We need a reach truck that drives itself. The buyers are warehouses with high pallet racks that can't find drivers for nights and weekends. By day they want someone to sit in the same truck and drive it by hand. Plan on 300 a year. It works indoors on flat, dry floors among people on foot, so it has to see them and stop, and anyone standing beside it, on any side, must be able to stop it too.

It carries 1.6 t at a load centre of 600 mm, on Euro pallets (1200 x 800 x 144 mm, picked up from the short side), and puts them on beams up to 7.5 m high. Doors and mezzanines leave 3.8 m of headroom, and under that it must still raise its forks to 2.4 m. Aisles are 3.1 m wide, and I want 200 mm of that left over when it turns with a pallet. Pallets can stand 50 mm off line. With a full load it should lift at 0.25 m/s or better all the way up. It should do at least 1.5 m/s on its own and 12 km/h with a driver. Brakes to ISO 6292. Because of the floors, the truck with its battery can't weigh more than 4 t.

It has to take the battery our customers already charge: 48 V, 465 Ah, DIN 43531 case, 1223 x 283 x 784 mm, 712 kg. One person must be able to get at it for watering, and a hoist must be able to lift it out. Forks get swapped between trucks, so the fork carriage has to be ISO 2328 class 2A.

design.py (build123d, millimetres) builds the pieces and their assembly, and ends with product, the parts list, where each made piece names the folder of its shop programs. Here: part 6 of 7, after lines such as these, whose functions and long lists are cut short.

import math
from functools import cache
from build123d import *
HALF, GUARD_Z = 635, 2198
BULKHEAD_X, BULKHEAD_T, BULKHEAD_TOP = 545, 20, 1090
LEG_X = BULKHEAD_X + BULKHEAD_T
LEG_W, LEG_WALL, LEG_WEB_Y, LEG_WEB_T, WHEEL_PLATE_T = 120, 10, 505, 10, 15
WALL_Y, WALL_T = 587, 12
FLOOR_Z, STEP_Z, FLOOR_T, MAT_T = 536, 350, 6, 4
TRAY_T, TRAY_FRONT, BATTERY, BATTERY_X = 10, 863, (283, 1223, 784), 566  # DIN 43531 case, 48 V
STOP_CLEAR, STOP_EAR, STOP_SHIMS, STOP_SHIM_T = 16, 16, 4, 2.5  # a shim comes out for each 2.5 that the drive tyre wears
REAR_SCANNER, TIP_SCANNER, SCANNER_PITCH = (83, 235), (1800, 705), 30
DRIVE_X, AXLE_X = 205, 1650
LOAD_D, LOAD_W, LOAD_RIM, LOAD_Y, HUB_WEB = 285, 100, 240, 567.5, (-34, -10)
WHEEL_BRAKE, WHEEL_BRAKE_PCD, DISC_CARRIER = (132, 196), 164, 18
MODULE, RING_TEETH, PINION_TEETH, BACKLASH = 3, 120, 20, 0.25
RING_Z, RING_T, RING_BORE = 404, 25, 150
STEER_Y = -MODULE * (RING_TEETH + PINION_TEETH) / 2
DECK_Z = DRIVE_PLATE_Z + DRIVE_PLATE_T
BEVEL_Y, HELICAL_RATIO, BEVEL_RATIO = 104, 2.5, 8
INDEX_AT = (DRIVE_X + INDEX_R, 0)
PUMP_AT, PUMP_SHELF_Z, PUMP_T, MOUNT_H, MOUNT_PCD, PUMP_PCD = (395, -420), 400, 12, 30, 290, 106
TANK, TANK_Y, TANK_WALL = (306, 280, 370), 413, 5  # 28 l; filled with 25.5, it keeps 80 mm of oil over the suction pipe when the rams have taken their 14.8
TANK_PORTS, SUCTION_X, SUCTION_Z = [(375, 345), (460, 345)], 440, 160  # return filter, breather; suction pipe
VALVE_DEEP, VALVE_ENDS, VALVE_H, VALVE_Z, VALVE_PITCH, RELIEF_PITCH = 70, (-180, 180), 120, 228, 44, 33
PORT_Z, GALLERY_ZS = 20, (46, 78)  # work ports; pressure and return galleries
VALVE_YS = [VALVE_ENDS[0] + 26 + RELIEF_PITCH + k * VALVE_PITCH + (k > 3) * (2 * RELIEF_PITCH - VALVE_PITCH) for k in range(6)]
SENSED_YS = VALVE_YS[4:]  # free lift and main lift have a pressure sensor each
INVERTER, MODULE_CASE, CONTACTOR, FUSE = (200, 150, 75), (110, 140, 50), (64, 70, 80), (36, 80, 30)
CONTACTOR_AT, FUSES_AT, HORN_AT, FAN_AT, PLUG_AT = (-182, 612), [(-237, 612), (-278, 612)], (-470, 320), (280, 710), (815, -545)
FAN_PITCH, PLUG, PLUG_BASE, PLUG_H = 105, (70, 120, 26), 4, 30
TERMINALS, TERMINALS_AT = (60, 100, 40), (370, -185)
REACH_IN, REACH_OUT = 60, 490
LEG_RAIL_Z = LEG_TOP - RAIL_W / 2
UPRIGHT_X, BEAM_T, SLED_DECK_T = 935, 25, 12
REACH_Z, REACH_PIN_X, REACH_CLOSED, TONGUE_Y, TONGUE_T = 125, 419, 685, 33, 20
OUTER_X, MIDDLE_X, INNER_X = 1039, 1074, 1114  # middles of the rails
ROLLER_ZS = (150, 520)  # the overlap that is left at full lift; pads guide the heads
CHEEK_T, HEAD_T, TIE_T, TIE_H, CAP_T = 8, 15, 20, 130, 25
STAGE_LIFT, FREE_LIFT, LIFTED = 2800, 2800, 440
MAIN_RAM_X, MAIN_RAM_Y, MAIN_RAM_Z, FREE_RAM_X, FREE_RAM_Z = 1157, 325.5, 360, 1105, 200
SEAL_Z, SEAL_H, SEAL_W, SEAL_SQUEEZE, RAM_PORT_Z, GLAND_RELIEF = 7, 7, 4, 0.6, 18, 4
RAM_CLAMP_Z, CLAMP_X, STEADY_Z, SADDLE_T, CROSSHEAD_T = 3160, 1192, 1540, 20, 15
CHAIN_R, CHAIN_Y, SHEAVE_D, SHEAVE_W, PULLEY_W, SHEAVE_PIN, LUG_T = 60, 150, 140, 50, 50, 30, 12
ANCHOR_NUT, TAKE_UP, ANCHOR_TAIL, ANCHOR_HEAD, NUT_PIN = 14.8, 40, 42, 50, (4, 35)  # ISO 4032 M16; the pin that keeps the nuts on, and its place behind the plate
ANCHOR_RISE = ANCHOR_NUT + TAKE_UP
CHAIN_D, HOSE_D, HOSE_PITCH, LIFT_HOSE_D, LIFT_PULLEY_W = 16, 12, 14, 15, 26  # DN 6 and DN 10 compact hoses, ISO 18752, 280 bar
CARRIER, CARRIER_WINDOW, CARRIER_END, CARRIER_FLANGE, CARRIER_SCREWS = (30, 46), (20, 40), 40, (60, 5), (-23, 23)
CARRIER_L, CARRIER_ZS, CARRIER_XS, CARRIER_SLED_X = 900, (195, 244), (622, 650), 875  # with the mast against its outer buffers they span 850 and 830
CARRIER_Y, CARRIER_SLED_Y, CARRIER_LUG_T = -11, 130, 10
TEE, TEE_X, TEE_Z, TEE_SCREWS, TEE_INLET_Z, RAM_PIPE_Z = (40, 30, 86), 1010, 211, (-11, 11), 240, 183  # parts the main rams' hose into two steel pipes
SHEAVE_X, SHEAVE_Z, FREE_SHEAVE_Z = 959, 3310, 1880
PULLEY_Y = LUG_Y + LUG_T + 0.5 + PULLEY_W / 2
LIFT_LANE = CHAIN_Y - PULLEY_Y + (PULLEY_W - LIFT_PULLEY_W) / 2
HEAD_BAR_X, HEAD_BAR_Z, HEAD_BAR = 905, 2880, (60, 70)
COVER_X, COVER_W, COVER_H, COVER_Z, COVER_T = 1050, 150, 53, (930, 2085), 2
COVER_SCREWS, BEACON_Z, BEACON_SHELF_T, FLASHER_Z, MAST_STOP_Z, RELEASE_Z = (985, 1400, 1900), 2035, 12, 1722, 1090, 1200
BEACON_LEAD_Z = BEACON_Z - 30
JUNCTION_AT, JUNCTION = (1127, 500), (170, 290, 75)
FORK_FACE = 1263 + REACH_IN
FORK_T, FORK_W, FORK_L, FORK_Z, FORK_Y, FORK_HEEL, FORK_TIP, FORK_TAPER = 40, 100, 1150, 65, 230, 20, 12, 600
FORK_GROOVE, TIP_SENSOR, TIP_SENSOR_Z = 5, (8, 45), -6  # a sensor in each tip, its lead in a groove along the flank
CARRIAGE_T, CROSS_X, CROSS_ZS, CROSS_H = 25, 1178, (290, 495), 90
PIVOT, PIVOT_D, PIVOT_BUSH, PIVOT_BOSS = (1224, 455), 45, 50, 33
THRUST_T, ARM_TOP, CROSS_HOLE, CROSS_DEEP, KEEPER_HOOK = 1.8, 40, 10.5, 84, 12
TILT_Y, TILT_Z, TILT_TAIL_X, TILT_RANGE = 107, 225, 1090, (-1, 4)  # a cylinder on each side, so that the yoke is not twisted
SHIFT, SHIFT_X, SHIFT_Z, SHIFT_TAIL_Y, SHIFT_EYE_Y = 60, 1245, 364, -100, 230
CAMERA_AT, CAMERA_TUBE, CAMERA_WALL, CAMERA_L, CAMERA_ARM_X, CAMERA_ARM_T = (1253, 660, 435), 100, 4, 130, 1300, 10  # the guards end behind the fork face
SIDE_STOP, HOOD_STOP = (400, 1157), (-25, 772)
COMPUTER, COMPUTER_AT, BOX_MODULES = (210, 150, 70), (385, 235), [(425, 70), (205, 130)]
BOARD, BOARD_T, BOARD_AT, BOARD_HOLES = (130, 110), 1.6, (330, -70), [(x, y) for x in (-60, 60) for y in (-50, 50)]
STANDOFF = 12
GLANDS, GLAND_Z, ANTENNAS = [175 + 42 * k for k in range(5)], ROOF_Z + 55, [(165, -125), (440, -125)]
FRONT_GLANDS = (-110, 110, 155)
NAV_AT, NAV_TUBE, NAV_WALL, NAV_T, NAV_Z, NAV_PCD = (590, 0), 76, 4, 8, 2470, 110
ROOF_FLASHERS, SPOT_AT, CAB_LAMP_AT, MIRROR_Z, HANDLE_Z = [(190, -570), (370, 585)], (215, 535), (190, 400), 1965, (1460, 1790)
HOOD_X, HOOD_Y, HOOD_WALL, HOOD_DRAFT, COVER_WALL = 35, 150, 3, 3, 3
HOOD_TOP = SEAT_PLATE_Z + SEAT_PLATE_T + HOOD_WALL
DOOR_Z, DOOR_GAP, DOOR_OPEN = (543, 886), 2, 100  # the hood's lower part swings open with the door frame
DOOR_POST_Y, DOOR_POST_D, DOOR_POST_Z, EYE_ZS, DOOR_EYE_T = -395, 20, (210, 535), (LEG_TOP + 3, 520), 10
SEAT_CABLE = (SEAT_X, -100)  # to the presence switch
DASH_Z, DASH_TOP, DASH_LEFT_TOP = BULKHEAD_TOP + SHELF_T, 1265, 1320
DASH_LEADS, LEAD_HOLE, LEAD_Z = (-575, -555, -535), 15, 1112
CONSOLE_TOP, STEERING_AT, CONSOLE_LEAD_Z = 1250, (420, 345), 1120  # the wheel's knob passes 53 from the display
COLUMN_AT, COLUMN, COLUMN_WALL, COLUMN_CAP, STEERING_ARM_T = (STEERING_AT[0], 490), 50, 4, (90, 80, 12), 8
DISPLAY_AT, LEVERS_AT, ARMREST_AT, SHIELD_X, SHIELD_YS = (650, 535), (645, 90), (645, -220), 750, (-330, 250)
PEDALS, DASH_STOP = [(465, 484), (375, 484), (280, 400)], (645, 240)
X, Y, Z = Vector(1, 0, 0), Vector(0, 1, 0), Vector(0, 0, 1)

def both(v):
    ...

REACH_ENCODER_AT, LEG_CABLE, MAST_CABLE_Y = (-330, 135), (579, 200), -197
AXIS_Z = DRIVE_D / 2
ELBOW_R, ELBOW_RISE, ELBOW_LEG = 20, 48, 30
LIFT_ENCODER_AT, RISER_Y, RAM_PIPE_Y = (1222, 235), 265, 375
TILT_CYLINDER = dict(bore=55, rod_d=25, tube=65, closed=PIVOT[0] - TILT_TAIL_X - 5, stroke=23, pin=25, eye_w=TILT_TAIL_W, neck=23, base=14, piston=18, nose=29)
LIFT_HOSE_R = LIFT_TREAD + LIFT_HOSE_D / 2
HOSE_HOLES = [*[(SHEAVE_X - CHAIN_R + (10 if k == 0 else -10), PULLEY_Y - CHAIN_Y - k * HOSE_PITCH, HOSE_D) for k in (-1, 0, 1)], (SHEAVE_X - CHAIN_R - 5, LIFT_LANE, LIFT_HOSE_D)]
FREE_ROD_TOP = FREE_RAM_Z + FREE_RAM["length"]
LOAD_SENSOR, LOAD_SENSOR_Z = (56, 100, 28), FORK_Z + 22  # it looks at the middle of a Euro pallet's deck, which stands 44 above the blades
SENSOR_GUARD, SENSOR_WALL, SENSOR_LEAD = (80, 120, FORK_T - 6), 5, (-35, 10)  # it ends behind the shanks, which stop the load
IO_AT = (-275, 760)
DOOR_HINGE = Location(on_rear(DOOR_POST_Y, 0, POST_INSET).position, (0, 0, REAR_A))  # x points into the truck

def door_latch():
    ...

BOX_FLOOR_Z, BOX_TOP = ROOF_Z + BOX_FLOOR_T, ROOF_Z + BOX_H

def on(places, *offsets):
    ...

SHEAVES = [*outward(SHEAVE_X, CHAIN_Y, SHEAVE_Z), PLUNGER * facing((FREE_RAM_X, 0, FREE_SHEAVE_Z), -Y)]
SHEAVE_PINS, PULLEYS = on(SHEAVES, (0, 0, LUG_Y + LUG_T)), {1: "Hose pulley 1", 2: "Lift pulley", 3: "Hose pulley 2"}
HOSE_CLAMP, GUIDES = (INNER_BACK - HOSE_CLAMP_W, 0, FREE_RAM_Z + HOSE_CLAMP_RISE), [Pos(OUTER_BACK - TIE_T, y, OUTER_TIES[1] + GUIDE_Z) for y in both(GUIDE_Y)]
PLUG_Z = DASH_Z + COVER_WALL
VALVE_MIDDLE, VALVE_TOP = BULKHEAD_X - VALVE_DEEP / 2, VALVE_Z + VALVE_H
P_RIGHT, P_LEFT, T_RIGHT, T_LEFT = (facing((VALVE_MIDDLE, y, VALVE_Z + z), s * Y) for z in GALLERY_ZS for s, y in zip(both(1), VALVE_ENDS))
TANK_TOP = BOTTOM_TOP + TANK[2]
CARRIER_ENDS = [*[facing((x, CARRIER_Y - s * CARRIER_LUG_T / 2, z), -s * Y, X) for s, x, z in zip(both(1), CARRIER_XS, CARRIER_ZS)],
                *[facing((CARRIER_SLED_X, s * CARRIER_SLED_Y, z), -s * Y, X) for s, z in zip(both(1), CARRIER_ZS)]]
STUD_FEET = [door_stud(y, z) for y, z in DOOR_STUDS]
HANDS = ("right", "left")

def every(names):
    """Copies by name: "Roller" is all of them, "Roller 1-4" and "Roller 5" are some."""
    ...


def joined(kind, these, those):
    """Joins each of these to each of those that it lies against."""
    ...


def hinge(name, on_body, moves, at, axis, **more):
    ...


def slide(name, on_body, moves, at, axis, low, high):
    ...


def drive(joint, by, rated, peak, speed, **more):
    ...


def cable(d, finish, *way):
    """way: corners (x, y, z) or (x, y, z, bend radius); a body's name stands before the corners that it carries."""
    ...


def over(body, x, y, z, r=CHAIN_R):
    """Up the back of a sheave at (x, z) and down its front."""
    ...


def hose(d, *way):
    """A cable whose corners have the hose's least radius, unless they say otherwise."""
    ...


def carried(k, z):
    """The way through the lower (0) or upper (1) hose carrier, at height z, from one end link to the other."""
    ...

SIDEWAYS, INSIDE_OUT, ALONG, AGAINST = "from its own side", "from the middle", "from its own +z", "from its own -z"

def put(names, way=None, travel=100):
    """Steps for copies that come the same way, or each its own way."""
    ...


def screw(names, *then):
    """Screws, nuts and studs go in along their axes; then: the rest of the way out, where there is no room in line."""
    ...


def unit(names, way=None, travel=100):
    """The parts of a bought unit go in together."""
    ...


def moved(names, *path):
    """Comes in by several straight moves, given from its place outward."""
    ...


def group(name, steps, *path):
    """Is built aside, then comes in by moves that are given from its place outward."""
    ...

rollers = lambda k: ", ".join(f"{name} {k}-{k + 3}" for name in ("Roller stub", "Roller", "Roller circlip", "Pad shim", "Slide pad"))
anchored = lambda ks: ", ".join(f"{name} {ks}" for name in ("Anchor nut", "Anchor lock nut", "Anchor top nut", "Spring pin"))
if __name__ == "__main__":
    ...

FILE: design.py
    bodies = {name: every(copies) for name, copies in {
        "chassis": "Bulkhead",
        "drive unit": "Gearbox, Ring gear, Slewing ring inner, Ring gear bolt",
        "drive wheel": "Gearbox output, Wheel centre, Drive tyre, Wheel bolt",
        "bevel shaft": "Gearbox bevel shaft",
        "traction rotor": "Gearbox input, Traction rotor",
        "steering pinion": "Steering shaft, Steering pinion, Pinion circlip",
        "right load wheel": "Load hub 1, Load tyre 1, Wheel bearing outer 1-2, Disc carrier 1, Disc carrier bolt 1-4",
        "left load wheel": "Load hub 2, Load tyre 2, Wheel bearing outer 3-4, Disc carrier 2, Disc carrier bolt 5-8",
        "hand wheel": "Steering wheel",
        "door": "Door frame, Door skirt, Door eye, Door stud, Door spacer, Long door spacer, Stud washer, Stud nut, Hood door, Latch housing, Latch nut, Stop button 3, Stop label 3, Stop contacts 3",
        "latch": "Latch knob, Latch cam, Latch screw",
        "reach carriage": "Sled plate, Upright, Sled beam, Sled deck, Tongue, Junction box, Junction screw, Reach rod, Reach pin 2, Pin circlip 2, Wire encoder 2, Encoder screw 3-4, Trunnion pin, Trunnion bolt, Mast foot bolt, "
                          "Carrier lug, Carrier end 3-4, Carrier screw 5-8, Ram tee, Tee screw, Head pad 1-2, Head pad screw 1-4, "
                          "Outer rail, Outer tie, Hose guide, Guide screw, Mast cheek, Head plate, Head beam, Anchor bar, Trunnion boss, Foot boss, Ram foot, Ram saddle, Ram clamp, Clamp block, Clamp screw, Low clamp screw, Head anchor, "
                          "Main ram base, Main ram tube, Main ram neck, Main ram gland, Main rod wiper, Burst valve 1-2, Union nut, Ram circlip 1-2, Lamp cover, Cover sleeve, Cover screw, Cover grommet, Beacon shelf, Beacon base, Beacon lens, "
                          "Mast flasher, Flasher nut, Stop button 6-7, Stop label 6-7, Stop contacts 6-7, Release button, Release contacts, " + anchored("1-2") + ", " + rollers(1),
        "middle stage": "Right middle rail, Left middle rail, Middle tie, Middle cap, Cap bolt, Head pad 3-4, Head pad screw 5-8, Sheave lug, Sheave pin 1-2, Sheave circlip 1-2, Main ram piston, Main piston seal, Main guide ring, Main ram rod, Piston screw 1-2, Bonded seal 1-2, " + rollers(5),
        "inner stage": "Right inner rail, Left inner rail, Inner foot, Inner tie, Hose clamp, Hose clamp screw, Ram steady, Inner cap, Chain anchor 1-3, Free ram base, Free ram tube, Free ram neck, Free ram gland, Free rod wiper, "
                       "Burst valve 3, Ram elbow, Ram circlip 3, " + anchored("3-5") + ", " + rollers(9),
        "free ram": "Free ram piston, Free piston seal, Free guide ring, Free ram rod, Piston screw 3, Bonded seal 3, Crosshead, Crosshead cheek, Crosshead bolt, Sheave pin 3, Sheave circlip 3",
        **{name: f"Sheave {k}, Sheave bush {k}, {PULLEYS[k]}" for k, name in enumerate(("right sheave", "left sheave", "free sheave"), 1)},
        "fork carriage": "Carriage plate, Carriage cross, Anchor lug, Tilt shelf, Tilt bracket, Selector valve, Selector screw, Pivot bush 1-2, Tilt tail pin, Pin circlip 3-4, Chain anchor 4, " + anchored(6) + ", " + rollers(13),
        **{f"{hand} tilt {part}": f"{name} {k}" for k, hand in enumerate(HANDS, 1) for part, name in (("barrel", "Tilt cylinder"), ("rod", "Tilt rod"))},
        "yoke": "Pivot shaft, Yoke arm, Cross bolt, Thrust shim, Yoke bar, Yoke eye, Shift lug, Yoke pad, Pad screw, Grease nipple, Tilt eye pin, Pin circlip 5-6, Shift cylinder, Shift pin 1, Shift circlip 1",
        "forks": "Fork frame, Hanger, Frame lug, Keeper, Pivot bush 3-6, Shift rod, Shift pin 2, Shift circlip 2, Fork, Latch pin, Tip sensor, Sensor plate, Load sensor, Sensor guard, Guard grommet, Sensor screw, Rest side, Rest rail, Rest slat, Rest panel, Rest bolt, "
                 "Fork module, Fork module screw, Camera arm, Camera guard, Camera, Camera screw",
    }.items()}

    welds = {  # MAG fillet welds
        "Bulkhead": "Bottom plate, Right wall, Left wall, Gusset, Drive plate, Cylinder lug, Pump shelf, Console plate, Dash plate, Leg tube, Leg web, Leg rail, Right corner, Left corner, Ledge 4-5, Latch keeper, Carrier bracket",
        "Bottom plate": "Right corner, Left corner, Rear plate, Right wall, Left wall, Gusset, Post, Tank stop",
        "Rear plate": "Scanner lip, Panel block, Door post",
        "Steering column": "Console plate, Column cap",
        "Door frame": "Door eye, Door stud",
        "Post": "Post cap, Grab handle, Left wall",
        "Drive plate": "Gusset, Riser, Ledge 1",
        "Step": "Riser, Panel block 1-2",
        "Left wall": "Ledge 2, Console plate",
        "Right wall": "Ledge 3, Pump shelf",
        "Leg web": "Leg tube, Leg rail, Leg nose",
        "Leg tube": "Wheel plate",
        "Wheel plate": "Leg nose",
        "Battery tray": "Battery guide, Battery stop",
        "Right tip wall": "Right tip roof, Tip floor 1",
        "Left tip wall": "Left tip roof, Tip floor 2",
        "Tip post": "Right tip roof, Left tip roof, Tip floor",
        "Sled plate": "Upright, Sled beam, Sled deck, Roller stub 1-4",
        "Sled beam": "Upright, Tongue, Sled deck, Carrier lug",
        "Outer rail": "Outer tie, Mast cheek, Head plate, Ram foot, Ram saddle",
        "Head plate": "Head beam, Anchor bar",
        "Mast cheek": "Trunnion boss, Foot boss, Ram foot",
        "Main ram tube": "Main ram base, Main ram neck",
        "Free ram tube": "Free ram base, Free ram neck",
        "Right middle rail, Left middle rail": "Middle tie, Middle cap, Roller stub 5-8",
        "Middle tie": "Sheave lug",
        "Right inner rail, Left inner rail": "Inner foot, Inner tie, Ram steady, Inner cap, Roller stub 9-12",
        "Inner foot, Ram steady": "Inner tie",
        "Crosshead": "Crosshead cheek",
        "Lamp cover": "Beacon shelf",
        "Carriage plate": "Carriage cross, Tilt shelf, Roller stub 13-16",
        "Carriage cross": "Anchor lug",
        "Tilt shelf": "Tilt bracket",
        "Yoke bar": "Yoke arm, Yoke eye",
        "Yoke arm": "Shift lug",
        "Fork frame": "Hanger, Frame lug, Keeper, Sensor plate, Sensor guard",
        "Sensor plate": "Sensor guard",
        "Rest side": "Rest rail, Camera arm",
        "Rest rail": "Rest slat, Rest panel",
        "Camera arm": "Camera guard",
        "Right panel, Left panel": "Panel boss",
        "Pillar": "Pillar spine, Roof band, Roof brow, Rear bearer, Front bearer",
        "Pillar spine": "Spine boss",
        "Dash plate": "Shield post",
        "Roof band": "Roof brow, Rear bearer, Front bearer",
        "Box floor": "Box wall, Box front, Box post",
        "Nav post": "Nav foot, Nav plate",
    }
    # Bushes, wipers, spring pins and their seats are drawn at one size, as fitted; they are sold with their interference
    presses = {"Load hub": "Load tyre, Wheel bearing outer", "Wheel centre": "Drive tyre", "Roller stub": "Slide pad", "Sheave": "Sheave bush", "Carriage plate, Hanger": "Pivot bush",
               "Tank grommet": "Suction pipe, Breather, Oil filter", "Main ram gland": "Main rod wiper", "Free ram gland": "Free rod wiper", "Head anchor, Chain anchor": "Spring pin", "Valve block": "Expander plug"}
    bonds = {"Right panel": "Right liner", "Left panel": "Left liner", "Pillar spine": "Pillar liner", "Floor plate": "Floor mat", "Door frame": "Door skirt"}  # polyurethane adhesive
    # The battery rests in its cradle, the cradle is pinned to the legs, and the tank is shut in by its stops, the step's wall and its strap
    snaps = {"Tank": "Tank grommet", "Lamp cover": "Cover grommet", "Sensor guard": "Guard grommet", "Console": "Console grommet"}
    rests = {"Battery, Lock pin": "Battery tray", "Battery tray": "Leg rail", "Tank": "Bottom plate 2"}
    joins = [join for kind, table in (("weld", welds), ("press", presses), ("glue", bonds), ("snap", snaps), ("rests", rests)) for pair_ in table.items() for join in joined(kind, *pair_)]

    pivot = Vector(PIVOT[0], 0, PIVOT[1] + LIFTED)
    tails, eyes = ({hand: (x, y, TILT_Z + LIFTED) for hand, y in zip(HANDS, both(TILT_Y))} for x in (TILT_TAIL_X, PIVOT[0]))
    joints = [
        hinge("steer", "chassis", "drive unit", (DRIVE_X, 0, RING_Z + RING_T), Z),
        hinge("traction", "drive unit", "drive wheel", (DRIVE_X, 0, AXIS_Z), Y),
        hinge("bevel shaft", "drive unit", "bevel shaft", (DRIVE_X, BEVEL_Y, 300), Z),
        hinge("traction rotor", "drive unit", "traction rotor", (DRIVE_X, 0, RING_Z), Z),
        hinge("steering pinion", "chassis", "steering pinion", (DRIVE_X, STEER_Y, DECK_Z), Z),
        *[hinge(name, "chassis", name, (AXLE_X, y, LOAD_D / 2), Y) for name, y in zip(("right load wheel", "left load wheel"), both(LOAD_Y))],
        hinge("hand wheel", "chassis", "hand wheel", (*STEERING_AT, CONSOLE_TOP + STEERING_ARM_T + 15), Z, holds_by="hand"),
        hinge("door", "chassis", "door", DOOR_HINGE.position + Z * EYE_ZS[0], Z, range=[0, DOOR_OPEN], after={"latch": 90}, holds_by=every("Latch cam, Latch keeper")),
        hinge("latch", "door", "latch", door_latch().position, -Plane(door_latch()).z_dir, range=[0, 90], holds_by=every("Latch knob, Latch housing")),
        slide("reach", "chassis", "reach carriage", (UPRIGHT_X, 0, LEG_RAIL_Z), X, -REACH_IN, REACH_OUT),
        slide("main lift", "reach carriage", "middle stage", (OUTER_X, 0, ROLLER_ZS[1]), Z, 0, STAGE_LIFT),
        slide("inner stage", "middle stage", "inner stage", (MIDDLE_X, 0, ROLLER_ZS[1]), Z, 0, STAGE_LIFT),
        slide("fork carriage", "inner stage", "fork carriage", (INNER_X, 0, ROLLER_ZS[1] + LIFTED), Z, -LIFTED, FREE_LIFT - LIFTED),
        slide("free lift", "inner stage", "free ram", (FREE_RAM_X, 0, FREE_ROD_TOP), Z, -LIFTED / 2, (FREE_LIFT - LIFTED) / 2),
        *[hinge(name, on_body, name, at.position, Y) for name, on_body, at in zip(("right sheave", "left sheave", "free sheave"), ("middle stage", "middle stage", "free ram"), SHEAVES)],
        hinge("tilt", "fork carriage", "yoke", pivot, -Y, range=list(TILT_RANGE)),
        *[hinge(f"{hand} tilt barrel", "fork carriage", f"{hand} tilt barrel", tails[hand], Y, range=[-1, 1]) for hand in HANDS],
        *[slide(f"{hand} tilt rod", f"{hand} tilt barrel", f"{hand} tilt rod", eyes[hand], X, -5, TILT_CYLINDER["stroke"] - 5) for hand in HANDS],
        slide("sideshift", "yoke", "forks", pivot, Y, -SHIFT, SHIFT),
    ]
    couples = [
        {"follows": "steering pinion", "drive": "steer", "ratio": -RING_TEETH / PINION_TEETH, "between": every("Steering pinion, Ring gear")},
        {"follows": "bevel shaft", "drive": "traction", "ratio": BEVEL_RATIO, "between": every("Gearbox bevel shaft, Gearbox output"), "unit": True},
        {"follows": "traction rotor", "drive": "bevel shaft", "ratio": -HELICAL_RATIO, "between": every("Gearbox input, Gearbox bevel shaft"), "unit": True},
        {"follows": "inner stage", "drive": "main lift", "ratio": 1, "cable": True},
        {"follows": "fork carriage", "drive": "free lift", "ratio": 2, "cable": True},
    ]
    drives = [
        drive("steer", "Steering motor, Steering shaft", 480, 800, 150),
        # 14 km/h by hand. The motor up to 2700 rpm, or at a stop button and a fully pressed brake pedal its spring brake, and the two load-wheel brakes give 13.3 kN or more: 25.5 % of the laden weight, where ISO 6292 asks 25.
        # That stops it in 3.0 m, and from the driverless 2 m/s in 0.8 m
        drive("traction", "Traction motor, Traction rotor", 500, 1100, 1270, brake=True, **{"with": "steer"}),
        drive("reach", "Reach cylinder, Reach rod", 20000, 31000, 200),  # pulling; the pump motor gives 164 bar at its rating, and its relief valve opens at 250
        drive("main lift", "Main ram tube 1, Main ram piston 1", 54900, 54900, 300),  # at its relief valve's setting; the force of both rams, of which one is named
        drive("free lift", "Free ram tube, Free ram piston", 40000, 43000, 300),  # the peak at its relief valve's setting
        drive("tilt", "Tilt cylinder 1, Tilt rod 1", 16000, 16000, 3),  # at 150 bar; both cylinders, of which one is named
        drive("sideshift", "Shift cylinder, Shift rod", 24500, 24500, 100),  # pulling, at 150 bar
    ]

    # Supply. 48 V, 355 A fuse: battery - plug - fuse - contactor - traction inverter (450 A), pump inverter (450 A), in 50 mm2; steering servo by a 50 A fuse, in 6 mm2.
    # 24 V, 20 A: converter in the roof box, fed ahead of the contactor by a 15 A fuse. Its own outputs feed the roof equipment (4.7 A) and the interface board, which sends three lines
    # down the power harness to the main controller, each by a blade fuse: controllers, scanners, cameras, lamps, horn and selector (6.7 A, fuse 10); brake and contactor coil (3 A, fuse 5);
    # valves, four at a time (5 A, fuse 7.5). Each signal cable carries the first line on.
    # Traction motor, its sensor bearing and thermistor, and the two load-wheel brakes (48 V, 0.8 A each, so that they bite when the contactor drops): inverter 1.
    # Pump motor and its encoder: inverter 2. Steering motor and its encoder: steering servo.
    # Main controller: brake, contactor coil, six valves, two pressure sensors, horn, fan, index switch, pedals, reach encoder; by CAN the inverters, servo, hand wheel, levers and display.
    # Junction box on the mast: lift encoder, mast lamps, mast stop buttons, and the release buttons, which it reports to the safety controller by CANopen Safety. Fork module: cameras, load sensor, fork-tip sensors, selector valve, sideshift sensor; it reports to the safety controller by CANopen Safety.
    # Stop circuit: eight buttons in series, two channels, and four scanners land on the safety terminals; the two mast buttons come by four cores of their own in the mast harness.
    # The signal harness (20 cores: 4 for the buttons, 8 for the scanners, 2 CAN pairs, 4 for the scanners' fields) goes from there straight to the safety controller, which passes CAN on to the computer.
    # Its two channels work the board's four force-guided relays, two in series in the brake and contactor line and two in the valves' line. Navigation computer: navigation scanner, antennas, roof lamps.
    WIRE, PLUS, PHASE, HOSE, PIPE, CHAIN = "black rubber", "red rubber", "orange rubber", "black rubber", "zinc steel", "blackened steel"
    port_z, lug_x, lug_z, plug_z, lane_x, pole_x = VALVE_Z + PORT_Z, 454, 833, 565, 936.5, BATTERY_X + 206.5
    port = lambda k: (BULKHEAD_X + 22, VALVE_YS[k], port_z)
    supply, drain = (place.position for place in on([P_RIGHT, T_LEFT], (0, 0, 22)))
    controller = lambda y: [(485, y, plug_z), (435, y, plug_z)]
    safe = lambda y: [(TERMINALS_AT[0], TERMINALS_AT[1] - 27, DECK_Z + TERMINALS[2]), (TERMINALS_AT[0], TERMINALS_AT[1] - 27, 552), (410, -120, 552), (435, y, 552)]
    below = lambda y, source=controller: [*source(y), (435, y, 400)]  # through the drive plate
    to_left = lambda x, source=controller: [*source(55), (435, 95, 510), (x, 140, 510)]  # under the floor
    to_right = lambda z: [*controller(25), (435, -250, z), (262, -310, z)]  # round the pump motor
    up_spine = lambda x: [(x, -546, 640), (x, -546, 950), (x, -614, 1040), (x, -614, GLAND_Z)]
    to_dash = [(527, -340, plug_z), (527, DASH_LEADS[2] - 3, plug_z), (527, DASH_LEADS[2] - 3, 1000), (527, DASH_LEADS[2], LEAD_Z), (610, DASH_LEADS[2], LEAD_Z), (610, -400, 1150)]
    into_leg = lambda s: [(500, s * LEG_CABLE[0], LEG_CABLE[1]), (1400, s * LEG_CABLE[0], LEG_CABLE[1]), (1500, s * 590, 253), (1562, s * 644, 253), (1660, s * 662, 253)]
    inverter = lambda y: [(460, 18, 733), (415, 18, 733), (415, y, 600), (435, y, 552)]
    leg_feed = lambda s, source=safe: ([*below(-60, source), (450, -150, 300), (450, -LEG_CABLE[0], 300)] if s < 0 else [*to_left(495, source), (495, 560, 510), (495, 560, 440)]) + [(450, s * LEG_CABLE[0], LEG_CABLE[1])]
    behind_x = UPRIGHT_X - 7.5  # round the back of the right upright
    from_box = lambda z: ["reach carriage", (JUNCTION_AT[0] - JUNCTION[0] / 2, -455, z), (behind_x, -455, z), (behind_x, -385, z)]
    up_cover = lambda s: [*from_box(560)[:-1], *([(behind_x, -379, 560), (1000, -379, 560)] if s < 0 else [(behind_x, -330, 620), (lane_x, -280, 820), (lane_x, 379, 820), (1000, 379, 820)])]

    def up_mast(y, hole):
        """Through the anchor bar, over the middle stage's pulley and down to the foot of the inner stage."""
        x, lane, d = HOSE_HOLES[hole]
        return (lane_x, y, 2450), (x, lane, 2780), (x, lane, 3000), *over("middle stage", SHEAVE_X, lane, SHEAVE_Z, LIFT_HOSE_R if d == LIFT_HOSE_D else CHAIN_R), "inner stage", (HOSE_CLAMP[0], lane, HOSE_CLAMP[2] + 40)

    def to_riser(k, z, y):
        """Through a hose carrier and the beam's notch, and up behind the outer mast."""
        return *carried(k, z), (CARRIER_SLED_X, math.copysign(CARRIER_SLED_Y + 35, y), z), (lane_x, y, z)

    def to_carriage(hole, k):
        """In a bow under the clamp, back up the inner stage and over the free ram's pulley."""
        x, y, z = HOSE_CLAMP[0], PULLEY_Y + k * HOSE_PITCH, HOSE_CLAMP[2] - 60 - hole * HOSE_PITCH
        return (x, HOSE_HOLES[hole][1], z), (x, y, z), (x, y, STEADY_Z + 80), *over("free ram", FREE_RAM_X, y, FREE_SHEAVE_Z + LIFTED / 2), "fork carriage"

    selector_top, selector_foot, module_plug = 360 + LIFTED, 310 + LIFTED, (FORK_FACE - 58, IO_AT[0], IO_AT[1] - 47 + LIFTED)
    from_module = ["forks", module_plug, (1240, IO_AT[0], module_plug[2])]
    energy_chain = [(1270, -30, 292 + LIFTED), (1270, 130, 292 + LIFTED, 40), "forks", (1270, 130, 212 + LIFTED, 40), (1270, -30, 212 + LIFTED)]  # takes up the sideshift
    gland = lambda k: [(GLANDS[k], -260, GLAND_Z), (GLANDS[k], -150, GLAND_Z)]
    unit_plug = lambda at, size: (at[0], at[1] + 23 - size[1] / 2, BOX_FLOOR_Z + size[2])
    computer, safety, converter = unit_plug(COMPUTER_AT, COMPUTER), *(unit_plug(at, MODULE_CASE) for at in BOX_MODULES)
    terminal = lambda x, y: (BOARD_AT[0] + x, BOARD_AT[1] + y, BOX_FLOOR_Z + STANDOFF + BOARD_T)
    arch = lambda a, b, z: [a, (*a[:2], z), (*b[:2], z), b]
    low_z, high_z, tee_x = *CARRIER_ZS, [TEE_X + v for v in both(TEE[0] / 2)]
    pinned, plug_face = ANCHOR_RISE + ANCHOR_HEAD, PLUG[0] / 2 - 2
    cables = [
        *[cable(CHAIN_D, CHAIN, "reach carriage", (SHEAVE_X - CHAIN_R, y + v, HEAD_BAR_Z + HEAD_BAR[1] + pinned), *over("middle stage", SHEAVE_X, y + v, SHEAVE_Z), "inner stage", (SHEAVE_X + CHAIN_R, y + v, FREE_RAM_Z + pinned))
          for y in both(CHAIN_Y) for v in both(CHAIN_D / 2)],
        *[cable(CHAIN_D, CHAIN, "inner stage", (FREE_RAM_X - CHAIN_R, v, STEADY_Z + CAP_T + pinned), *over("free ram", FREE_RAM_X, v, FREE_SHEAVE_Z + LIFTED / 2), "fork carriage", (FREE_RAM_X + CHAIN_R, v, CROSS_ZS[0] + CAP_T + pinned + LIFTED))
          for v in both(CHAIN_D / 2)],
        # Hoses: suction, pressure, return, reach out and in, main rams, free ram, two lines to the selector, tilt, sideshift
        cable(32, HOSE, (SUCTION_X, TANK_Y - TANK[1] / 2 - 32, SUCTION_Z), (SUCTION_X, 180, SUCTION_Z), (SUCTION_X, 80, 230), (SUCTION_X, -260, 230), (*PUMP_AT, 205), (*PUMP_AT, 305)),
        cable(19, HOSE, (PUMP_AT[0], -356, 341), (PUMP_AT[0], -315, 341), (VALVE_MIDDLE, -265, supply.Z), tuple(supply)),
        cable(19, HOSE, tuple(drain), (VALVE_MIDDLE, 261, drain.Z), (480, 259, TANK_TOP + 24), (405, 318, TANK_TOP + 24)),
        cable(10, PIPE, port(2), (598, VALVE_YS[2], port_z), (598, VALVE_YS[2], REACH_Z + 38), (700, 0, REACH_Z + 38), (1015, 0, REACH_Z + 38), (1060, 0, REACH_Z + 33)),
        cable(10, PIPE, port(3), (598, VALVE_YS[3], port_z), (598, VALVE_YS[3], REACH_Z + 28)),
        hose(LIFT_HOSE_D, port(5), (CARRIER_XS[1], VALVE_YS[5], high_z + 8), *carried(1, high_z + 8), (CARRIER_SLED_X, 240, high_z + 8), (CARRIER_SLED_X, RAM_PIPE_Y, TEE_INLET_Z), (tee_x[0], RAM_PIPE_Y, TEE_INLET_Z)),
        *[cable(10, PIPE, "reach carriage", *[(x, y, RAM_PIPE_Z) for x, y in (*start, (1125, s * RAM_PIPE_Y), (MAIN_RAM_X, s * MAIN_RAM_Y))], (MAIN_RAM_X, s * MAIN_RAM_Y, MAIN_RAM_Z - CAP_T - 27))
          for s, start in ((1, [(tee_x[1], RAM_PIPE_Y)]), (-1, [(tee_x[0], RAM_PIPE_Y), (950, RAM_PIPE_Y), (950, -RAM_PIPE_Y)]))],
        hose(LIFT_HOSE_D, port(4), (CARRIER_XS[1], VALVE_YS[4], high_z - 8), *to_riser(1, high_z - 8, RISER_Y), *up_mast(RISER_Y, 3),
             *[(HOSE_CLAMP[0], y, FREE_RAM_Z + RAM_PORT_Z) for y in (LIFT_LANE, ELBOW_LEG)]),
        *[hose(HOSE_D, port(k), (CARRIER_XS[0], VALVE_YS[k], port_z), (CARRIER_XS[0], -32 - 20 * (1 - k), z), *to_riser(0, z, y), *up_mast(y, 1 - k), *to_carriage(1 - k, -k), (FREE_RAM_X + CHAIN_R, PULLEY_Y - k * HOSE_PITCH, selector_top))
          for k, y, z in ((0, -RISER_Y - 8, low_z - 0.5), (1, -RISER_Y + 8, low_z + 12.5))],
        *[cable(CARRIER[0] - 4, "grey plastic", (*tuple(ends[0].position)[:2], z + v), *carried(k, z + v), (*tuple(ends[1].position)[:2], z + v))
          for k, z in enumerate(CARRIER_ZS) for ends in [on(CARRIER_ENDS[k::2], (0, 0, CARRIER_END))] for v in both(10)],
        *[cable(9, HOSE, "fork carriage", (1160, y, selector_foot), (1160, y, z + LIFTED), (1188, y, z + LIFTED), (1188, s * (TILT_Y - 30), z + LIFTED), f"{hand} tilt barrel", (x, s * TILT_Y, end + LIFTED))
          for hand, s in zip(HANDS, both(1)) for x, y, z, end in ((1149, 58, 282, 266), (1185, 70, 271, 256))],
        *[cable(9, HOSE, "fork carriage", (1160, y, selector_top), (1160, y, z + LIFTED), "yoke", (x, y, z + LIFTED), (x, end, z + LIFTED), (SHIFT_X - 9, end, SHIFT_Z + 34 + LIFTED))
          for x, y, z, end in ((1222, 95, 398, 60), (1210, 112, 408, -55))],
        # Draw wires of the encoders
        cable(1.5, "steel", (LEG_X + 70, *REACH_ENCODER_AT), "reach carriage", (UPRIGHT_X - BEAM_T, *REACH_ENCODER_AT)),
        cable(1.5, "steel", "reach carriage", (PIVOT[0], -330, LIFT_ENCODER_AT[1] + 28), "yoke", (PIVOT[0], -330, PIVOT[1] + LIFTED - PIVOT_D / 2)),
        # 48 V
        # The battery's leads hang in a loop that lets its cradle go right out while they feed the pump
        *[cable(12, finish, (pole_x, pole_y, 1056), (pole_x + 40, y, 1062), (x, y, 1062), (x, y, 770), (x, y - 80, 770), (x, y - 80, PLUG_Z + 41), (PLUG_AT[0] + plug_face, end, PLUG_Z + 41))
          for finish, pole_y, x, y, end in ((PLUS, -544.5, 908, -505, -578), (WIRE, -445.5, 893, -485, -558))],
        cable(12, PLUS, (PLUG_AT[0] - plug_face, DASH_LEADS[0], LEAD_Z), (512, DASH_LEADS[0], LEAD_Z), (512, DASH_LEADS[0], 670), (512, -335, 670), (475, -246, 670), (505, -246, 625)),
        cable(12, WIRE, (PLUG_AT[0] - plug_face, DASH_LEADS[1], LEAD_Z), (512, DASH_LEADS[1], LEAD_Z), (512, DASH_LEADS[1], 690), (512, -345, 690), (452, -290, 690), (452, -158, 690), (lug_x, -158, lug_z)),
        cable(12, PLUS, *arch((499, -228, 625), (450, -198, 620), 575)),
        cable(12, PLUS, (449, -166, 620), (438, -122, 680), (lug_x, -122, lug_z)),
        cable(12, PLUS, *arch((lug_x, -122, lug_z), (lug_x, -60, lug_z), 868)),
        cable(12, WIRE, *arch((lug_x, -158, lug_z), (lug_x, -24, lug_z), 888)),
        *[cable(6, PLUS, (455, y, 620), (x, y, 620), (x, end, 625), (505, end, 625)) for y, x, end in ((-166, 425, -269), (-198, 435, -287))],
        cable(6, PLUS, (505, -269, 625), (490, -269, 700), (440, -215, 700), (440, -125, 660), (482, -98, 655)),
        cable(6, WIRE, (lug_x, -24, lug_z), (lug_x, -24, 690), (482, -62, 655)),
        *[cable(12, PHASE, (lug_x, 48 + 36 * k, lug_z), (400, 25 * k, 760), (330, 25 * k, 760)) for k in (-1, 0, 1)],
        *[cable(12, PHASE, (lug_x, -230 + 36 * k, lug_z), (283, -280, 798 + 15 * k), (283, -375, 798 + 15 * k)) for k in (-1, 0, 1)],
        cable(9, PHASE, (485, -90, plug_z), (400, -90, plug_z), (310, -210, 660), (254, -210, 660)),
        # Motor bay
        cable(6, WIRE, (485, -80, plug_z), (410, -80, plug_z), (310, -210, 750), (257, -210, 750)),
        cable(6, WIRE, (460, 25, 733), (400, 25, 733), (370, 75, 745), (311, 75, 745), (311, 45, 745)),
        cable(6, WIRE, (460, -205, 733), (400, -205, 733), (240, -330, 800), (240, -420, 800), (270, -420, 800)),
        cable(6, WIRE, *controller(45), (435, 12, 733), (460, 12, 733)),
        cable(6, WIRE, (460, 0, 733), (430, 0, 733), (430, -194, 733), (460, -194, 733)),
        cable(6, WIRE, *controller(22), (435, -68, plug_z), (485, -68, plug_z)),
        cable(5, WIRE, *controller(28), (425, -182, 600), (455, -182, 600)),
        cable(5, WIRE, *controller(58), (400, 95, 600), (400, 95, 860), (300, 60, 860), (275, 44, 860)),
        cable(5, WIRE, *controller(40), (INDEX_AT[0], 0, 550), (*INDEX_AT, DECK_Z + 20)),
        *[cable(5, WIRE, *below(40 + y / 8), (450, y, VALVE_TOP + 22), (VALVE_MIDDLE - 20, y, VALVE_TOP + 22)) for y in VALVE_YS],
        *[cable(5, WIRE, *below(40 + y / 5), (450, y + 8, 160), (VALVE_MIDDLE, y, 160), (VALVE_MIDDLE, y, VALVE_Z - 45)) for y in SENSED_YS],
        cable(5, WIRE, *below(25), (460, -150, 370), (460, HORN_AT[0], HORN_AT[1]), (BULKHEAD_X - 42, *HORN_AT)),
        cable(5, WIRE, *to_right(600), (FAN_AT[0] - 18, -500, FAN_AT[1]), (FAN_AT[0], 25 - WALL_Y, FAN_AT[1])),
        cable(6, WIRE, *below(35), (470, -150, LEG_CABLE[1]), (470, REACH_ENCODER_AT[0], LEG_CABLE[1]), (600, REACH_ENCODER_AT[0], LEG_CABLE[1]), (600, REACH_ENCODER_AT[0], REACH_ENCODER_AT[1] + 28)),
        # Scanners and stop buttons
        *[cable(7, WIRE, *below(40 + 12 * s, safe), (420, s * 120, 195), (420, s * 255, 195), (300, s * 255, 195), (235, s * REAR_SCANNER[1], 95), (REAR_SCANNER[0] + 42, s * REAR_SCANNER[1], 95)) for s in both(1)],
        *[cable(7, WIRE, *leg_feed(s), *into_leg(s)[1:], (1690, s * TIP_SCANNER[1], 90), (TIP_SCANNER[0] - 42, s * TIP_SCANNER[1], 90)) for s in both(1)],
        *[cable(6, WIRE, *leg_feed(s), *into_leg(s)[1:], (1745, s * 705, 245), (1781, s * 705, 267)) for s in both(1)],
        *[cable(6, WIRE, *leg_feed(s, inverter), *into_leg(s)[1:-1], *[(x, s * y, (LOAD_D + WHEEL_BRAKE_PCD) / 2) for x, y in ((1610, 664), (AXLE_X, 664), (AXLE_X, HALF - WHEEL_PLATE_T))]) for s in both(1)],  # load-wheel brakes
        cable(6, WIRE, *safe(0)[:2], (262, -310, 585), (262, -500, 585), (375, -548, 640), (375, -548, 1000), (SIDE_STOP[0], -555, SIDE_STOP[1]), (SIDE_STOP[0], -590, SIDE_STOP[1])),
        cable(6, WIRE, *to_left(515, safe), (515, 545, 510), (515, 545, 1000), (SIDE_STOP[0], 555, SIDE_STOP[1]), (SIDE_STOP[0], 590, SIDE_STOP[1])),
        cable(6, WIRE, *safe(0)[:2], (330, -130, 590), (125, -130, 590), (125, -180, 840), "door", (112, -290, 840), (85, -290, 620), (82, -130, 620), (82, -45, 680), (82, HOOD_STOP[0], 752)),  # with a loop for the door's swing
        cable(6, WIRE, *safe(0)[:2], (435, -250, 552), *to_dash, (610, DASH_STOP[1], 1150), (*DASH_STOP, 1180), (*DASH_STOP, DASH_TOP - COVER_WALL - 42)),
        cable(6, WIRE, *below(-100, safe), (450, MAST_CABLE_Y, 330)),  # joins the mast harness
        cable(8, WIRE, *safe(34), controller(34)[1], controller(34)[0]),  # 24 V and CAN
        # Cab
        *[cable(5, WIRE, *to_left(503), (503, 410, 514), (x, y, 514), (x, y, FLOOR_Z)) for x, y in PEDALS],
        cable(8, WIRE, *to_left(525), (525, 525, 510), (520, 525, 1000), (490, 445, 1080), (STEERING_AT[0], 435, CONSOLE_LEAD_Z), (*STEERING_AT, CONSOLE_LEAD_Z), (*STEERING_AT, CONSOLE_TOP + STEERING_ARM_T - 14)),
        *[cable(7, WIRE, *controller(30), (435, -250, plug_z), *to_dash, (*at, 1150), (*at, z - 14))
          for at, z in ((LEVERS_AT, DASH_TOP), (DISPLAY_AT, DASH_LEFT_TOP))],

        cable(5, WIRE, *controller(36), (400, 60, 600), (400, 0, 880), (*SEAT_CABLE, 880), (*SEAT_CABLE, HOOD_TOP + 30)),
        # Mast and forks
        cable(10, WIRE, *below(20), (450, MAST_CABLE_Y, 330), (480, MAST_CABLE_Y, port_z), (CARRIER_XS[0], MAST_CABLE_Y, port_z), (CARRIER_XS[0], -110, low_z - 12.5), *to_riser(0, low_z - 12.5, -RISER_Y - 22),
              (lane_x, -RISER_Y - 22, 420), *from_box(420)[:0:-1]),
        cable(10, WIRE, *from_box(480), (lane_x, -RISER_Y - 22, 480), *up_mast(-RISER_Y - 22, 2), *to_carriage(2, 1), (FREE_RAM_X + CHAIN_R, PULLEY_Y + HOSE_PITCH, selector_top)),
        cable(6, WIRE, *from_box(520)[:-1], (behind_x, -379, 520), (1210, -379, 450), (1210, -379, LIFT_ENCODER_AT[1] + 28)),
        *[cable(6, WIRE, *up_cover(s), (1000, s * 385, z), (COVER_X - 10, s * 385, z)) for s in both(1) for z in (MAST_STOP_Z, RELEASE_Z)],
        *[cable(5, WIRE, *up_cover(s), (1000, s * 375, FLASHER_Z), (COVER_X, s * 380, FLASHER_Z), (COVER_X, s * 406, FLASHER_Z)) for s in both(1)],
        *[cable(5, WIRE, *up_cover(s), (1000, s * 372, BEACON_LEAD_Z), (COVER_X, s * 380, BEACON_LEAD_Z), (COVER_X, s * 462, BEACON_LEAD_Z), (COVER_X, s * 462, BEACON_Z - 11)) for s in both(1)],
        cable(12, WIRE, "fork carriage", (1155, 130, selector_top), *[(x, y, z + LIFTED) for x, y, z in ((1155, 130, 420), (1188, 90, 420), (1188, -30, 420), (1152, -55, 380), (1152, -55, 265), (1235, -55, 265), (1270, -55, 292))],
              *energy_chain, (1293, -80, 215 + LIFTED), (1293, -115, 300 + LIFTED), (1293, -115, 530 + LIFTED), (1245, -165, 620 + LIFTED), (1238, *module_plug[1:]), module_plug),
        cable(20, "grey plastic", "fork carriage", *energy_chain),
        cable(5, WIRE, "fork carriage", (1160, 80, selector_top), (1160, 80, 400 + LIFTED), "yoke", (1228, 40, 408 + LIFTED), (SHIFT_X, 0, 408 + LIFTED), (SHIFT_X, 0, SHIFT_Z + 30 + LIFTED)),
        *[cable(6, WIRE, *from_module, (1243, s * 400, 620 + LIFTED), (1243, s * 470, 600 + LIFTED), (1165, s * 590, 500 + LIFTED), (1165, s * CAMERA_AT[1], CAMERA_AT[2] + LIFTED), (CAMERA_AT[0] - 45, s * CAMERA_AT[1], CAMERA_AT[2] + LIFTED)) for s in both(1)],
        *[cable(4, WIRE, *from_module, (1243, y, 620 + LIFTED), (1255, y, 560 + LIFTED), (FORK_FACE - FORK_T / 2, y, 560 + LIFTED), (FORK_FACE - FORK_T / 2, y, z, FORK_HEEL),
                (FORK_FACE + FORK_L - 80, y, z), (FORK_FACE + FORK_L - 80, middle, z), (FORK_FACE + FORK_L - 1 - TIP_SENSOR[1], middle, z))
          for middle in both(FORK_Y) for y, z in [(middle + (FORK_W - FORK_GROOVE) / 2, FORK_Z + TIP_SENSOR_Z + LIFTED)]],
        cable(5, WIRE, *from_module, (1245, -150, 620 + LIFTED), (1293, -100, 530 + LIFTED), (1293, -100, 300 + LIFTED),
              *[(FORK_FACE - FORK_T + SENSOR_LEAD[1], SENSOR_LEAD[0], LOAD_SENSOR_Z + z + LIFTED) for z in (90, 27)]),
        # Roof
        cable(4, WIRE, (lug_x, -158, lug_z), (440, -158, 705), (440, -287, 660), (465, -287, 625)),
        cable(9, WIRE, (505, -287, 625), (440, -287, 625), (262, -290, 640), *up_spine(264), *gland(2), (GLANDS[2], 60, 2300), (223, 173, 2300), (223, 173, 2251)),
        cable(12, WIRE, *to_right(plug_z), (262, -480, plug_z), *up_spine(276), (GLANDS[3], -300, GLAND_Z), (GLANDS[3], -160, GLAND_Z), (GLANDS[3], -125, GLAND_Z), terminal(GLANDS[3] - BOARD_AT[0], -46)),  # power harness
        cable(12, WIRE, *safe(0)[:2], (248, -310, 552), (248, -480, 552), *up_spine(289), (GLANDS[4], -300, GLAND_Z), (GLANDS[4], -140, GLAND_Z), (400, -60, 2300), (*safety[:2], 2300), safety),  # signal harness
        cable(8, WIRE, *arch(converter, terminal(-44, 46), 2285)),
        cable(8, WIRE, *arch(safety, terminal(37, 46), 2290)),
        cable(6, WIRE, *arch(converter, computer, 2305)),
        cable(6, WIRE, *arch(safety, computer, 2315)),
        *[cable(4, WIRE, computer, (*computer[:2], 2340), (x, y, 2340), (x, y, BOX_TOP - 10)) for x, y in ANTENNAS],
        cable(8, WIRE, computer, (*computer[:2], 2325), (440, FRONT_GLANDS[0], 2300), (465, FRONT_GLANDS[0], GLAND_Z), (NAV_AT[0], FRONT_GLANDS[0], GLAND_Z), (NAV_AT[0], FRONT_GLANDS[0], NAV_Z + 30), (NAV_AT[0], -58, NAV_Z + 30)),
        cable(7, WIRE, computer, (*computer[:2], 2300), (450, FRONT_GLANDS[1], 2285), (480, FRONT_GLANDS[1], GLAND_Z), (570, FRONT_GLANDS[1], GLAND_Z), (530, 440, 2215), (ROOF_FLASHERS[1][0], 530, 2215), (ROOF_FLASHERS[1][0], 565, 2215)),
        cable(7, WIRE, computer, (*computer[:2], 2330), (GLANDS[0], -60, 2300), *gland(0)[::-1], (ROOF_FLASHERS[0][0], -550, 2215)),
        cable(7, WIRE, computer, (*computer[:2], 2330), (GLANDS[1], -60, 2300), *gland(1)[::-1], (100, -260, 2210), (100, 380, 2210), (SPOT_AT[0] - 12, SPOT_AT[1] - 8, 2210)),
        cable(7, WIRE, computer, (*computer[:2], 2310), (450, FRONT_GLANDS[2], 2295), (480, FRONT_GLANDS[2], GLAND_Z), (565, FRONT_GLANDS[2], GLAND_Z), (565, FRONT_GLANDS[2], 2115), (CAB_LAMP_AT[0] + 14, CAB_LAMP_AT[1], 2125)),
    ]

    def load_wheel(k, s):
        inward, outward_ = (f"Wheel bearing outer {n}, Wheel bearing inner {n}" for n in (2 * k - 1, 2 * k))
        return group(f"load wheel {k}", [*put(f"Load hub {k}"), *put(f"Load tyre {k}", ALONG, 110), *unit(inward, -s * Y), *put(f"Wheel spacer {k}", s * Y), *unit(outward_, s * Y),
                                         *put(f"Wheel shim {2 * k - 1}", -s * Y), *put(f"Wheel shim {2 * k}", s * Y), *unit(f"Wheel brake {k}, Disc carrier {k}", s * Y), *screw(f"Disc carrier bolt {4 * k - 3}-{4 * k}")], -Z * 250)

    def running_gear(k):
        return [step for name in ("Roller", "Roller circlip", "Pad shim", "Slide pad") for step in put(f"{name} {k}-{k + 3}", ALONG, 50)]

    def ram(kind, k, n, *path):
        rod_ = group(f"{kind} rod {k}", [*put(f"{kind} ram rod {k}"), *put(f"{kind} ram piston {k}", -Z), *put(f"{kind} guide ring {k}, {kind} piston seal {k}", -Z), *put(f"Bonded seal {n}", -Z), *screw(f"Piston screw {n}")], Z * 3100)
        gland_ = group(f"{kind} gland {k}", [*put(f"{kind} ram gland {k}"), *put(f"{kind} rod wiper {k}", Z)], Z * 350)
        return group(f"{kind} ram {k}", [*put(f"{kind} ram tube {k}"), *put(f"{kind} ram base {k}", -Z), *put(f"{kind} ram neck {k}", Z), *rod_, *gland_], *path)

    def anchors(name, ks, *then):
        """Each anchor goes in with its upper nut; then: the lower nuts' way out, where there is no room in line."""
        steps = []
        for copy, k in zip(every(name), ks):
            steps += group(f"anchor {k}", [{"put": [copy]}, *put(f"Anchor top nut {k}", -Z, 130)], Z * 120)
            steps += [*moved(f"Anchor nut {k}", -Z * 45, *then), *moved(f"Anchor lock nut {k}", -Z * 45, *then), *put(f"Spring pin {k}", ALONG, 24)]
        return steps

    def sheave(k):
        pin = put(f"Sheave pin {k}", ALONG, 130) if k < 3 else moved("Sheave pin 3", -Y * 135, X * 250)
        return [*group(f"sheave {k}", [*put(f"Sheave {k}"), *put(f"Sheave bush {k}", ALONG)], Z * 150), *pin, *put(PULLEYS[k], AGAINST, 60), *put(f"Sheave circlip {k}", ALONG, 10)]

    def pad_screws(k):
        return [*screw(f"Head pad screw {k}-{k + 1}", Y * 10, X * 300), *screw(f"Head pad screw {k + 2}-{k + 3}", -Y * 10, X * 300)]

    def stop(k):
        return [*put(f"Stop label {k}", ALONG), *put(f"Stop button {k}", ALONG), *put(f"Stop contacts {k}", AGAINST, 55)]

    def tip(k, hand, s):
        return group(f"{hand} tip", [*put(f"{hand} tip wall"), *put(f"{hand} tip roof", Z), *stop(k + 3), *put(f"Tip post {k}, Tip floor {k}", -Z), *moved(f"Safety scanner {k + 2}", -s * Y * 200),
                                     *screw(f"Tip scanner screw {2 * k - 1}-{2 * k}")], Z * 2, s * Y * 350)

    def lamp_cover(k, s):
        return group(f"lamp cover {k}", [*put(f"Lamp cover {k}"), *put(f"Beacon shelf {k}, Cover grommet {k}", s * Y), *unit(f"Beacon base {k}, Beacon lens {k}", Z), *put(f"Mast flasher {k}", ALONG), *screw(f"Flasher nut {k}"), *stop(k + 5),
                                          *put(f"Release button {k}", ALONG), *put(f"Release contacts {k}", AGAINST, 55)], s * Y * 150)

    chassis = [
        *put("Bulkhead"), *put("Bottom plate, Cylinder lug, Pump shelf", -X), *put("Tank stop", Z), *put("Gusset", -X, 300), *put("Right wall, Left wall", SIDEWAYS), *put("Drive plate, Post, Post cap", Z), *put("Grab handle, Riser, Step", -X, 250),
        *put("Ledge 1", Z), *put("Ledge 2-3", INSIDE_OUT), *put("Ledge 4-5", -X), *put("Console plate, Steering column, Column cap", Z), *put("Latch keeper", -X), *put("Carrier bracket", X), *put("Leg web, Leg rail", X), *put("Leg tube, Wheel plate", SIDEWAYS), *put("Leg nose", X, 400),
        *put("Dash plate, Shield post", Z), *put("Right corner", -X - Y, 300), *put("Left corner", Y - X, 300), *put("Rear plate", -X), *put("Scanner lip", -Z), *put("Door post", Z, 350), *put("Panel block", ALONG),
    ]
    motor_bay = [
        *[step for k in range(STOP_SHIMS) for step in put(f"Stop shim {2 * k + 1}-{2 * k + 2}", -Z)], *put("Tilt stop", -Z), *screw("Tilt stop bolt"),
        *load_wheel(1, -1), *load_wheel(2, 1), *put("Load axle", ALONG, 140), *screw("Axle screw, Wheel brake bolt"),
        *moved("Safety scanner 1", Z * 2, X * 110, -Z * 200), *moved("Safety scanner 2", Z * 2, X * 110, -Z * 200), *screw("Rear scanner screw"),
        *group("valve block", [*put("Valve block"), *put("Expander plug", ALONG), *screw("Relief valve, Free lift relief, Main lift relief, Cartridge valve, Hose stud, Check valve, Port plug, Pressure sensor")], -X * 310, -Z * 450), *screw("Valve block bolt"),
        *unit("Reach cylinder, Reach rod", X, 900), *put("Reach pin 1", ALONG, 118), *put("Pin circlip 1", ALONG, 10), *screw("Horn", -X * 240, Y * 200, -Z * 400), *screw("Reach buffer 1-2"), *put("Wire encoder 1", X), *screw("Encoder screw 1-2"),
        *put("Carrier end 1-2", ALONG), *screw("Carrier screw 1-4", Z * 150, X * 400, Z * 800),
        *group("tank", [*put("Tank"), *put("Tank grommet", ALONG, 20)], Z * 430, -X * 650), *moved("Tank strap", Z * 60, -X * 650), *screw("Strap screw, Riser screw", Z * 150, -X * 600), *screw("Suction pipe", -Y * 50, -X * 200, -Z * 400), *screw("Breather, Oil filter", Z * 10, -X * 500),
        *put("Fan", Y), *screw("Fan screw"), *put("Rubber mount", Z), *screw("Lower mount screw 1-2", -X * 600), *screw("Lower mount screw 3", Y * 130, -X * 600),
        *group("pump unit", [*put("Pump plate"), *unit("Pump motor, Pump cowl, Pump rotor", Z), *screw("Pump motor bolt"), *put("Pump", -Z), *screw("Pump bolt")], Z * 200, Y * 30, Z * 900), *screw("Upper mount screw"),
        *group("electrical plate", [*put("Cooling plate"), *put("Inverter, Main controller, Steering servo, Contactor, Main fuse, Branch fuses", -X), *screw("Controller screw")], -X * 600), *screw("Cooling plate screw"),
        *group("drive unit", [*unit("Gearbox, Gearbox output, Gearbox bevel shaft, Gearbox input"), *group("drive wheel", [*put("Wheel centre"), *put("Drive tyre", ALONG, 150)], -Y * 250), *screw("Wheel bolt"),
                              *put("Ring gear", Z), *unit("Slewing ring inner, Slewing ring outer", Z), *screw("Ring gear bolt")], -Z * 480), *screw("Slewing ring bolt, Index switch"),
        *unit("Traction motor, Traction cowl, Traction rotor", Z, 900), *screw("Traction motor bolt"), *put("Brake", Z), *screw("Brake bolt"),
        *group("steering motor", [*unit("Steering motor, Steering shaft"), *put("Steering pinion, Pinion circlip", -Z)], Z * 900), *screw("Steering motor screw"),
        *put("Safety terminals", Z), *screw("Terminal screw"),
        *group("battery cradle", [*put("Battery tray"), *put("Battery guide, Battery stop, Battery", Z)], X * 400), *put("Lock pin", Z),
    ]
    reach_carriage = [
        *put("Sled beam"), *put("Upright, Sled plate", SIDEWAYS), *put("Carrier lug", -X), *put("Sled deck", Z), *put("Tongue", X), *put("Roller stub 1-4", ALONG), *running_gear(1),
        *put("Junction box, Wire encoder 2, Carrier end 3-4, Ram tee", ALONG), *screw("Junction screw, Encoder screw 3-4, Carrier screw 5-8, Tee screw"),
    ]
    outer_mast = [
        *put("Outer rail"), *put("Outer tie", -X), *put("Ram foot, Ram saddle", X), *put("Mast cheek, Head plate, Trunnion boss, Foot boss", SIDEWAYS), *put("Head beam, Anchor bar", -X),
        *ram("Main", 1, 1, Z * 40, X * 200), *ram("Main", 2, 2, Z * 40, X * 200), *put("Ram circlip 1-2", ALONG, 20), *screw("Burst valve 1-2, Union nut"), *put("Ram clamp", X), *put("Clamp block", ALONG), *screw("Clamp screw"),
        *screw("Low clamp screw"), *anchors("Head anchor", (1, 2)), *put("Hose guide", -X), *screw("Guide screw"), *put("Head pad 1-2", ALONG), *pad_screws(1),
    ]
    middle_stage = [
        *put("Right middle rail"), *put("Left middle rail", Y), *put("Middle tie, Sheave lug", -X), *put("Middle cap", Z), *put("Roller stub 5-8", ALONG), *running_gear(5), *put("Head pad 3-4", ALONG), *pad_screws(5), *sheave(1), *sheave(2),
    ]
    inner_stage = [
        *put("Right inner rail"), *put("Left inner rail", Y), *put("Inner foot, Inner tie, Ram steady", -X, 200), *put("Inner cap", Z), *put("Roller stub 9-12", ALONG), *running_gear(9),
        *ram("Free", 1, 3, Z * 1450, X * 200), *put("Ram circlip 3", ALONG, 20), *screw("Burst valve 3, Ram elbow"), *anchors("Chain anchor 1-3", (3, 4, 5), -X * 200),
        *group("crosshead", [*put("Crosshead"), *put("Crosshead cheek", SIDEWAYS)], X * 200), *screw("Crosshead bolt"), *sheave(3), *put("Hose clamp 1", -X), *put("Hose clamp 2", -X), *screw("Hose clamp screw"),
    ]
    yoke = [*put("Yoke bar"), *put("Yoke arm, Yoke eye", -X), *put("Shift lug, Yoke pad", X), *screw("Pad screw, Grease nipple")]
    fork_frame = [
        *put("Fork frame"), *put("Hanger, Frame lug, Keeper", -X), *put("Sensor plate", -Z), *put("Sensor guard", X), *put("Guard grommet", ALONG, 15), *put("Pivot bush 3-6", ALONG), *group("yoke", yoke, Z * (KEEPER_HOOK + 1), -X * 150),
        *unit("Shift cylinder, Shift rod", X), *put("Shift pin", Z, 52), *put("Shift circlip", ALONG, 10), *put("Load sensor", X), *screw("Sensor screw"),
    ]
    fork_carriage = [
        *put("Carriage cross"), *put("Anchor lug", -X), *put("Carriage plate", SIDEWAYS), *put("Tilt shelf, Tilt bracket", -X, 150), *put("Roller stub 13-16, Pivot bush 1-2", ALONG), *put("Selector valve", -X), *screw("Selector screw"),
        *anchors("Chain anchor 4", (6,)), *unit("Tilt cylinder 1, Tilt rod 1", -X, 250), *unit("Tilt cylinder 2, Tilt rod 2", -X, 250), *put("Tilt tail pin", ALONG, 140), *put("Pin circlip 3-4", ALONG, 10), *running_gear(13),
        *group("fork frame", fork_frame, X * 150), *put("Thrust shim", -X, 200), *put("Pivot shaft", Y, 700), *screw("Cross bolt"), *put("Tilt eye pin", ALONG, 100), *put("Pin circlip 5-6", ALONG, 10),
    ]
    mast = [
        *outer_mast, *group("middle stage", middle_stage, Z * 3400), *screw("Cap bolt"), *group("inner stage", inner_stage, -Z * 3400), *group("fork carriage", fork_carriage, -Z * 1000),
    ]
    backrest = [
        *put("Rest rail 1"), *put("Rest slat, Rest panel, Rest rail 2", Z), *put("Rest side, Camera arm, Camera guard", SIDEWAYS), *put("Camera", X, 150), *screw("Camera screw"),
        *put("Fork module", -X), *screw("Fork module screw"),
    ]
    dash = [
        *put("Dash"), *put("Lever unit, Armrest, Display", Z), *screw("Control nut 1-3"), *stop(8),
    ]
    door = [
        *put("Door frame"), *put("Door eye", X), *put("Door stud", ALONG), *put("Door skirt", X), *put("Door spacer, Long door spacer", ALONG), *put("Hood door", Plane(STUD_FEET[0]).z_dir), *put("Stud washer", ALONG, 20), *screw("Stud nut"),
        *stop(3), *moved("Latch housing, Latch knob", Plane(door_latch()).z_dir * 60), *put("Latch nut", ALONG, 20), *put("Latch cam", AGAINST, 10), *screw("Latch screw"),
    ]
    cab = [
        *moved("Floor plate", Z * 365, -Y * 35, -X * 700), *screw("Floor screw 1-2"), *screw("Floor screw 3-4", Z * 100, -Y * 100, -X * 600), *put("Floor mat, Floor hatch", Z), *[step for k in (1, 2, 3) for step in moved(f"Pedal {k}", Z * 100, -Y * 80, -X * 600)], *screw("Hatch screw, Pedal screw", Z * 100, -Y * 60, -X * 600),
        *group("right panel", [*put("Right panel"), *put("Panel boss 1-4", Y)], (-X - Y) * 300), *group("left panel", [*put("Left panel"), *put("Panel boss 5-8", -Y), *put("Left liner", X * 0.4 - Y)], (Y - X) * 300),
        *screw("Panel screw 1", Y * 40, Z * 1000), *screw("Panel screw 2", -X * 300, Y * 280, -Z * 400), *screw("Panel screw 3-4", Y * 20, Z * 600), *screw("Panel screw 5-8", Z * 15, -Y * 130, -X * 700),
        *put("Stop bezel", ALONG), *stop(1), *stop(2), *moved("Seat plate", Z * 30, Y * 20, Z * 500), *screw("Seat plate screw"), *put("Door washer", Z, 260), *group("door", door, Z * 900), *put("Hood", Z),
        *moved("Right liner", (X + Y) * 8, Z * 600), *unit("Seat, Seat rail", Z, 600), *screw("Seat screw"), *put("Sill", -X), *screw("Sill screw"),
        *group("console", [*put("Console"), *put("Console grommet", ALONG, 15)], Z * 400), *screw("Dash screw 5-6"), *put("Column sleeve", Z),
        *group("steering arm", [*put("Steering arm"), *unit("Steering sensor, Steering wheel", Z), *screw("Control nut 4")], Z * 200), *screw("Column screw"), *group("dash", dash, Z * 400), *screw("Dash screw 1-4"),
        *unit("Battery socket, Battery plug", Z), *screw("Plug screw"),
        *put("Shield clamp", Z), *screw("Shield screw 1-2"), *put("Finger guard", X), *screw("Shield washer, Shield screw 3-4, Shield nut"),
        *group("guard", [*put("Pillar"), *put("Pillar spine, Spine boss", Y), *put("Rear bearer, Front bearer", Z), *put("Roof band", Y - X), *put("Roof brow", X), *moved("Pillar liner", (X + Y) * 60)], Z * 500),
        *screw("Spine bolt", X * 100, Z * 1200), *screw("Post bolt", -Z * 60, -X * 400), *screw("Mirror"), *put("Roof grille", Z), *screw("Grille screw, Roof flasher, Spot lamp, Cab lamp"),
    ]
    roof = [
        *group("roof box", [*put("Box floor"), *put("Box wall, Box front, Box post", Z, 220), *screw("Box side screw"), *put("Cable gland", ALONG), *screw("Gland nut 1-5", Y * 5, Z * 200), *screw("Gland nut 6-8", -X * 5, Z * 200)], Z * 100), *screw("Box screw, Standoff"),
        *put("Navigation computer, Safety controller, Converter, Interface board", Z, 220), *screw("Box unit screw, Board screw"),
        *group("box lid", [*put("Box lid"), *put("Antenna", Z), *screw("Antenna nut")], Z * 100), *screw("Lid screw"),
        *group("scanner post", [*put("Nav foot"), *put("Nav post, Nav plate", Z), *unit("Nav scanner, Nav optics", Z), *screw("Nav screw")], Z * 300), *screw("Nav foot screw 1-2", Y * 700), *screw("Nav foot screw 3-4", -Y * 100, X * 200),
    ]
    # Weldments are painted before anything is fitted to them, and every screw in steel gets medium threadlocker; neither has a step here
    order = [
        *chassis, *motor_bay, *cab, *roof,
        *group("reach carriage", reach_carriage, X * 1300), *put("Reach pin 2", ALONG, 118), *put("Pin circlip 2", ALONG, 10),
        *[step for k in (1, 2) for step in group(f"rail stop {k}", [*put(f"Rail stop {k}"), *screw(f"Reach buffer {k + 2}")], X * 150)], *screw("Rail stop screw"), *tip(1, "Right", -1), *tip(2, "Left", 1), *screw("Tip screw"),
        *group("mast", mast, Z * 900, X * 1000), *put("Trunnion pin", ALONG), *screw("Trunnion bolt, Mast foot bolt"),
        *put("Cover sleeve", ALONG), *lamp_cover(1, -1), *lamp_cover(2, 1), *screw("Cover screw"),
        *put("Fork", SIDEWAYS, 300), *screw("Latch pin, Tip sensor"),
        *group("backrest", backrest, Z * 60, X * 300), *screw("Rest bolt"),
    ]
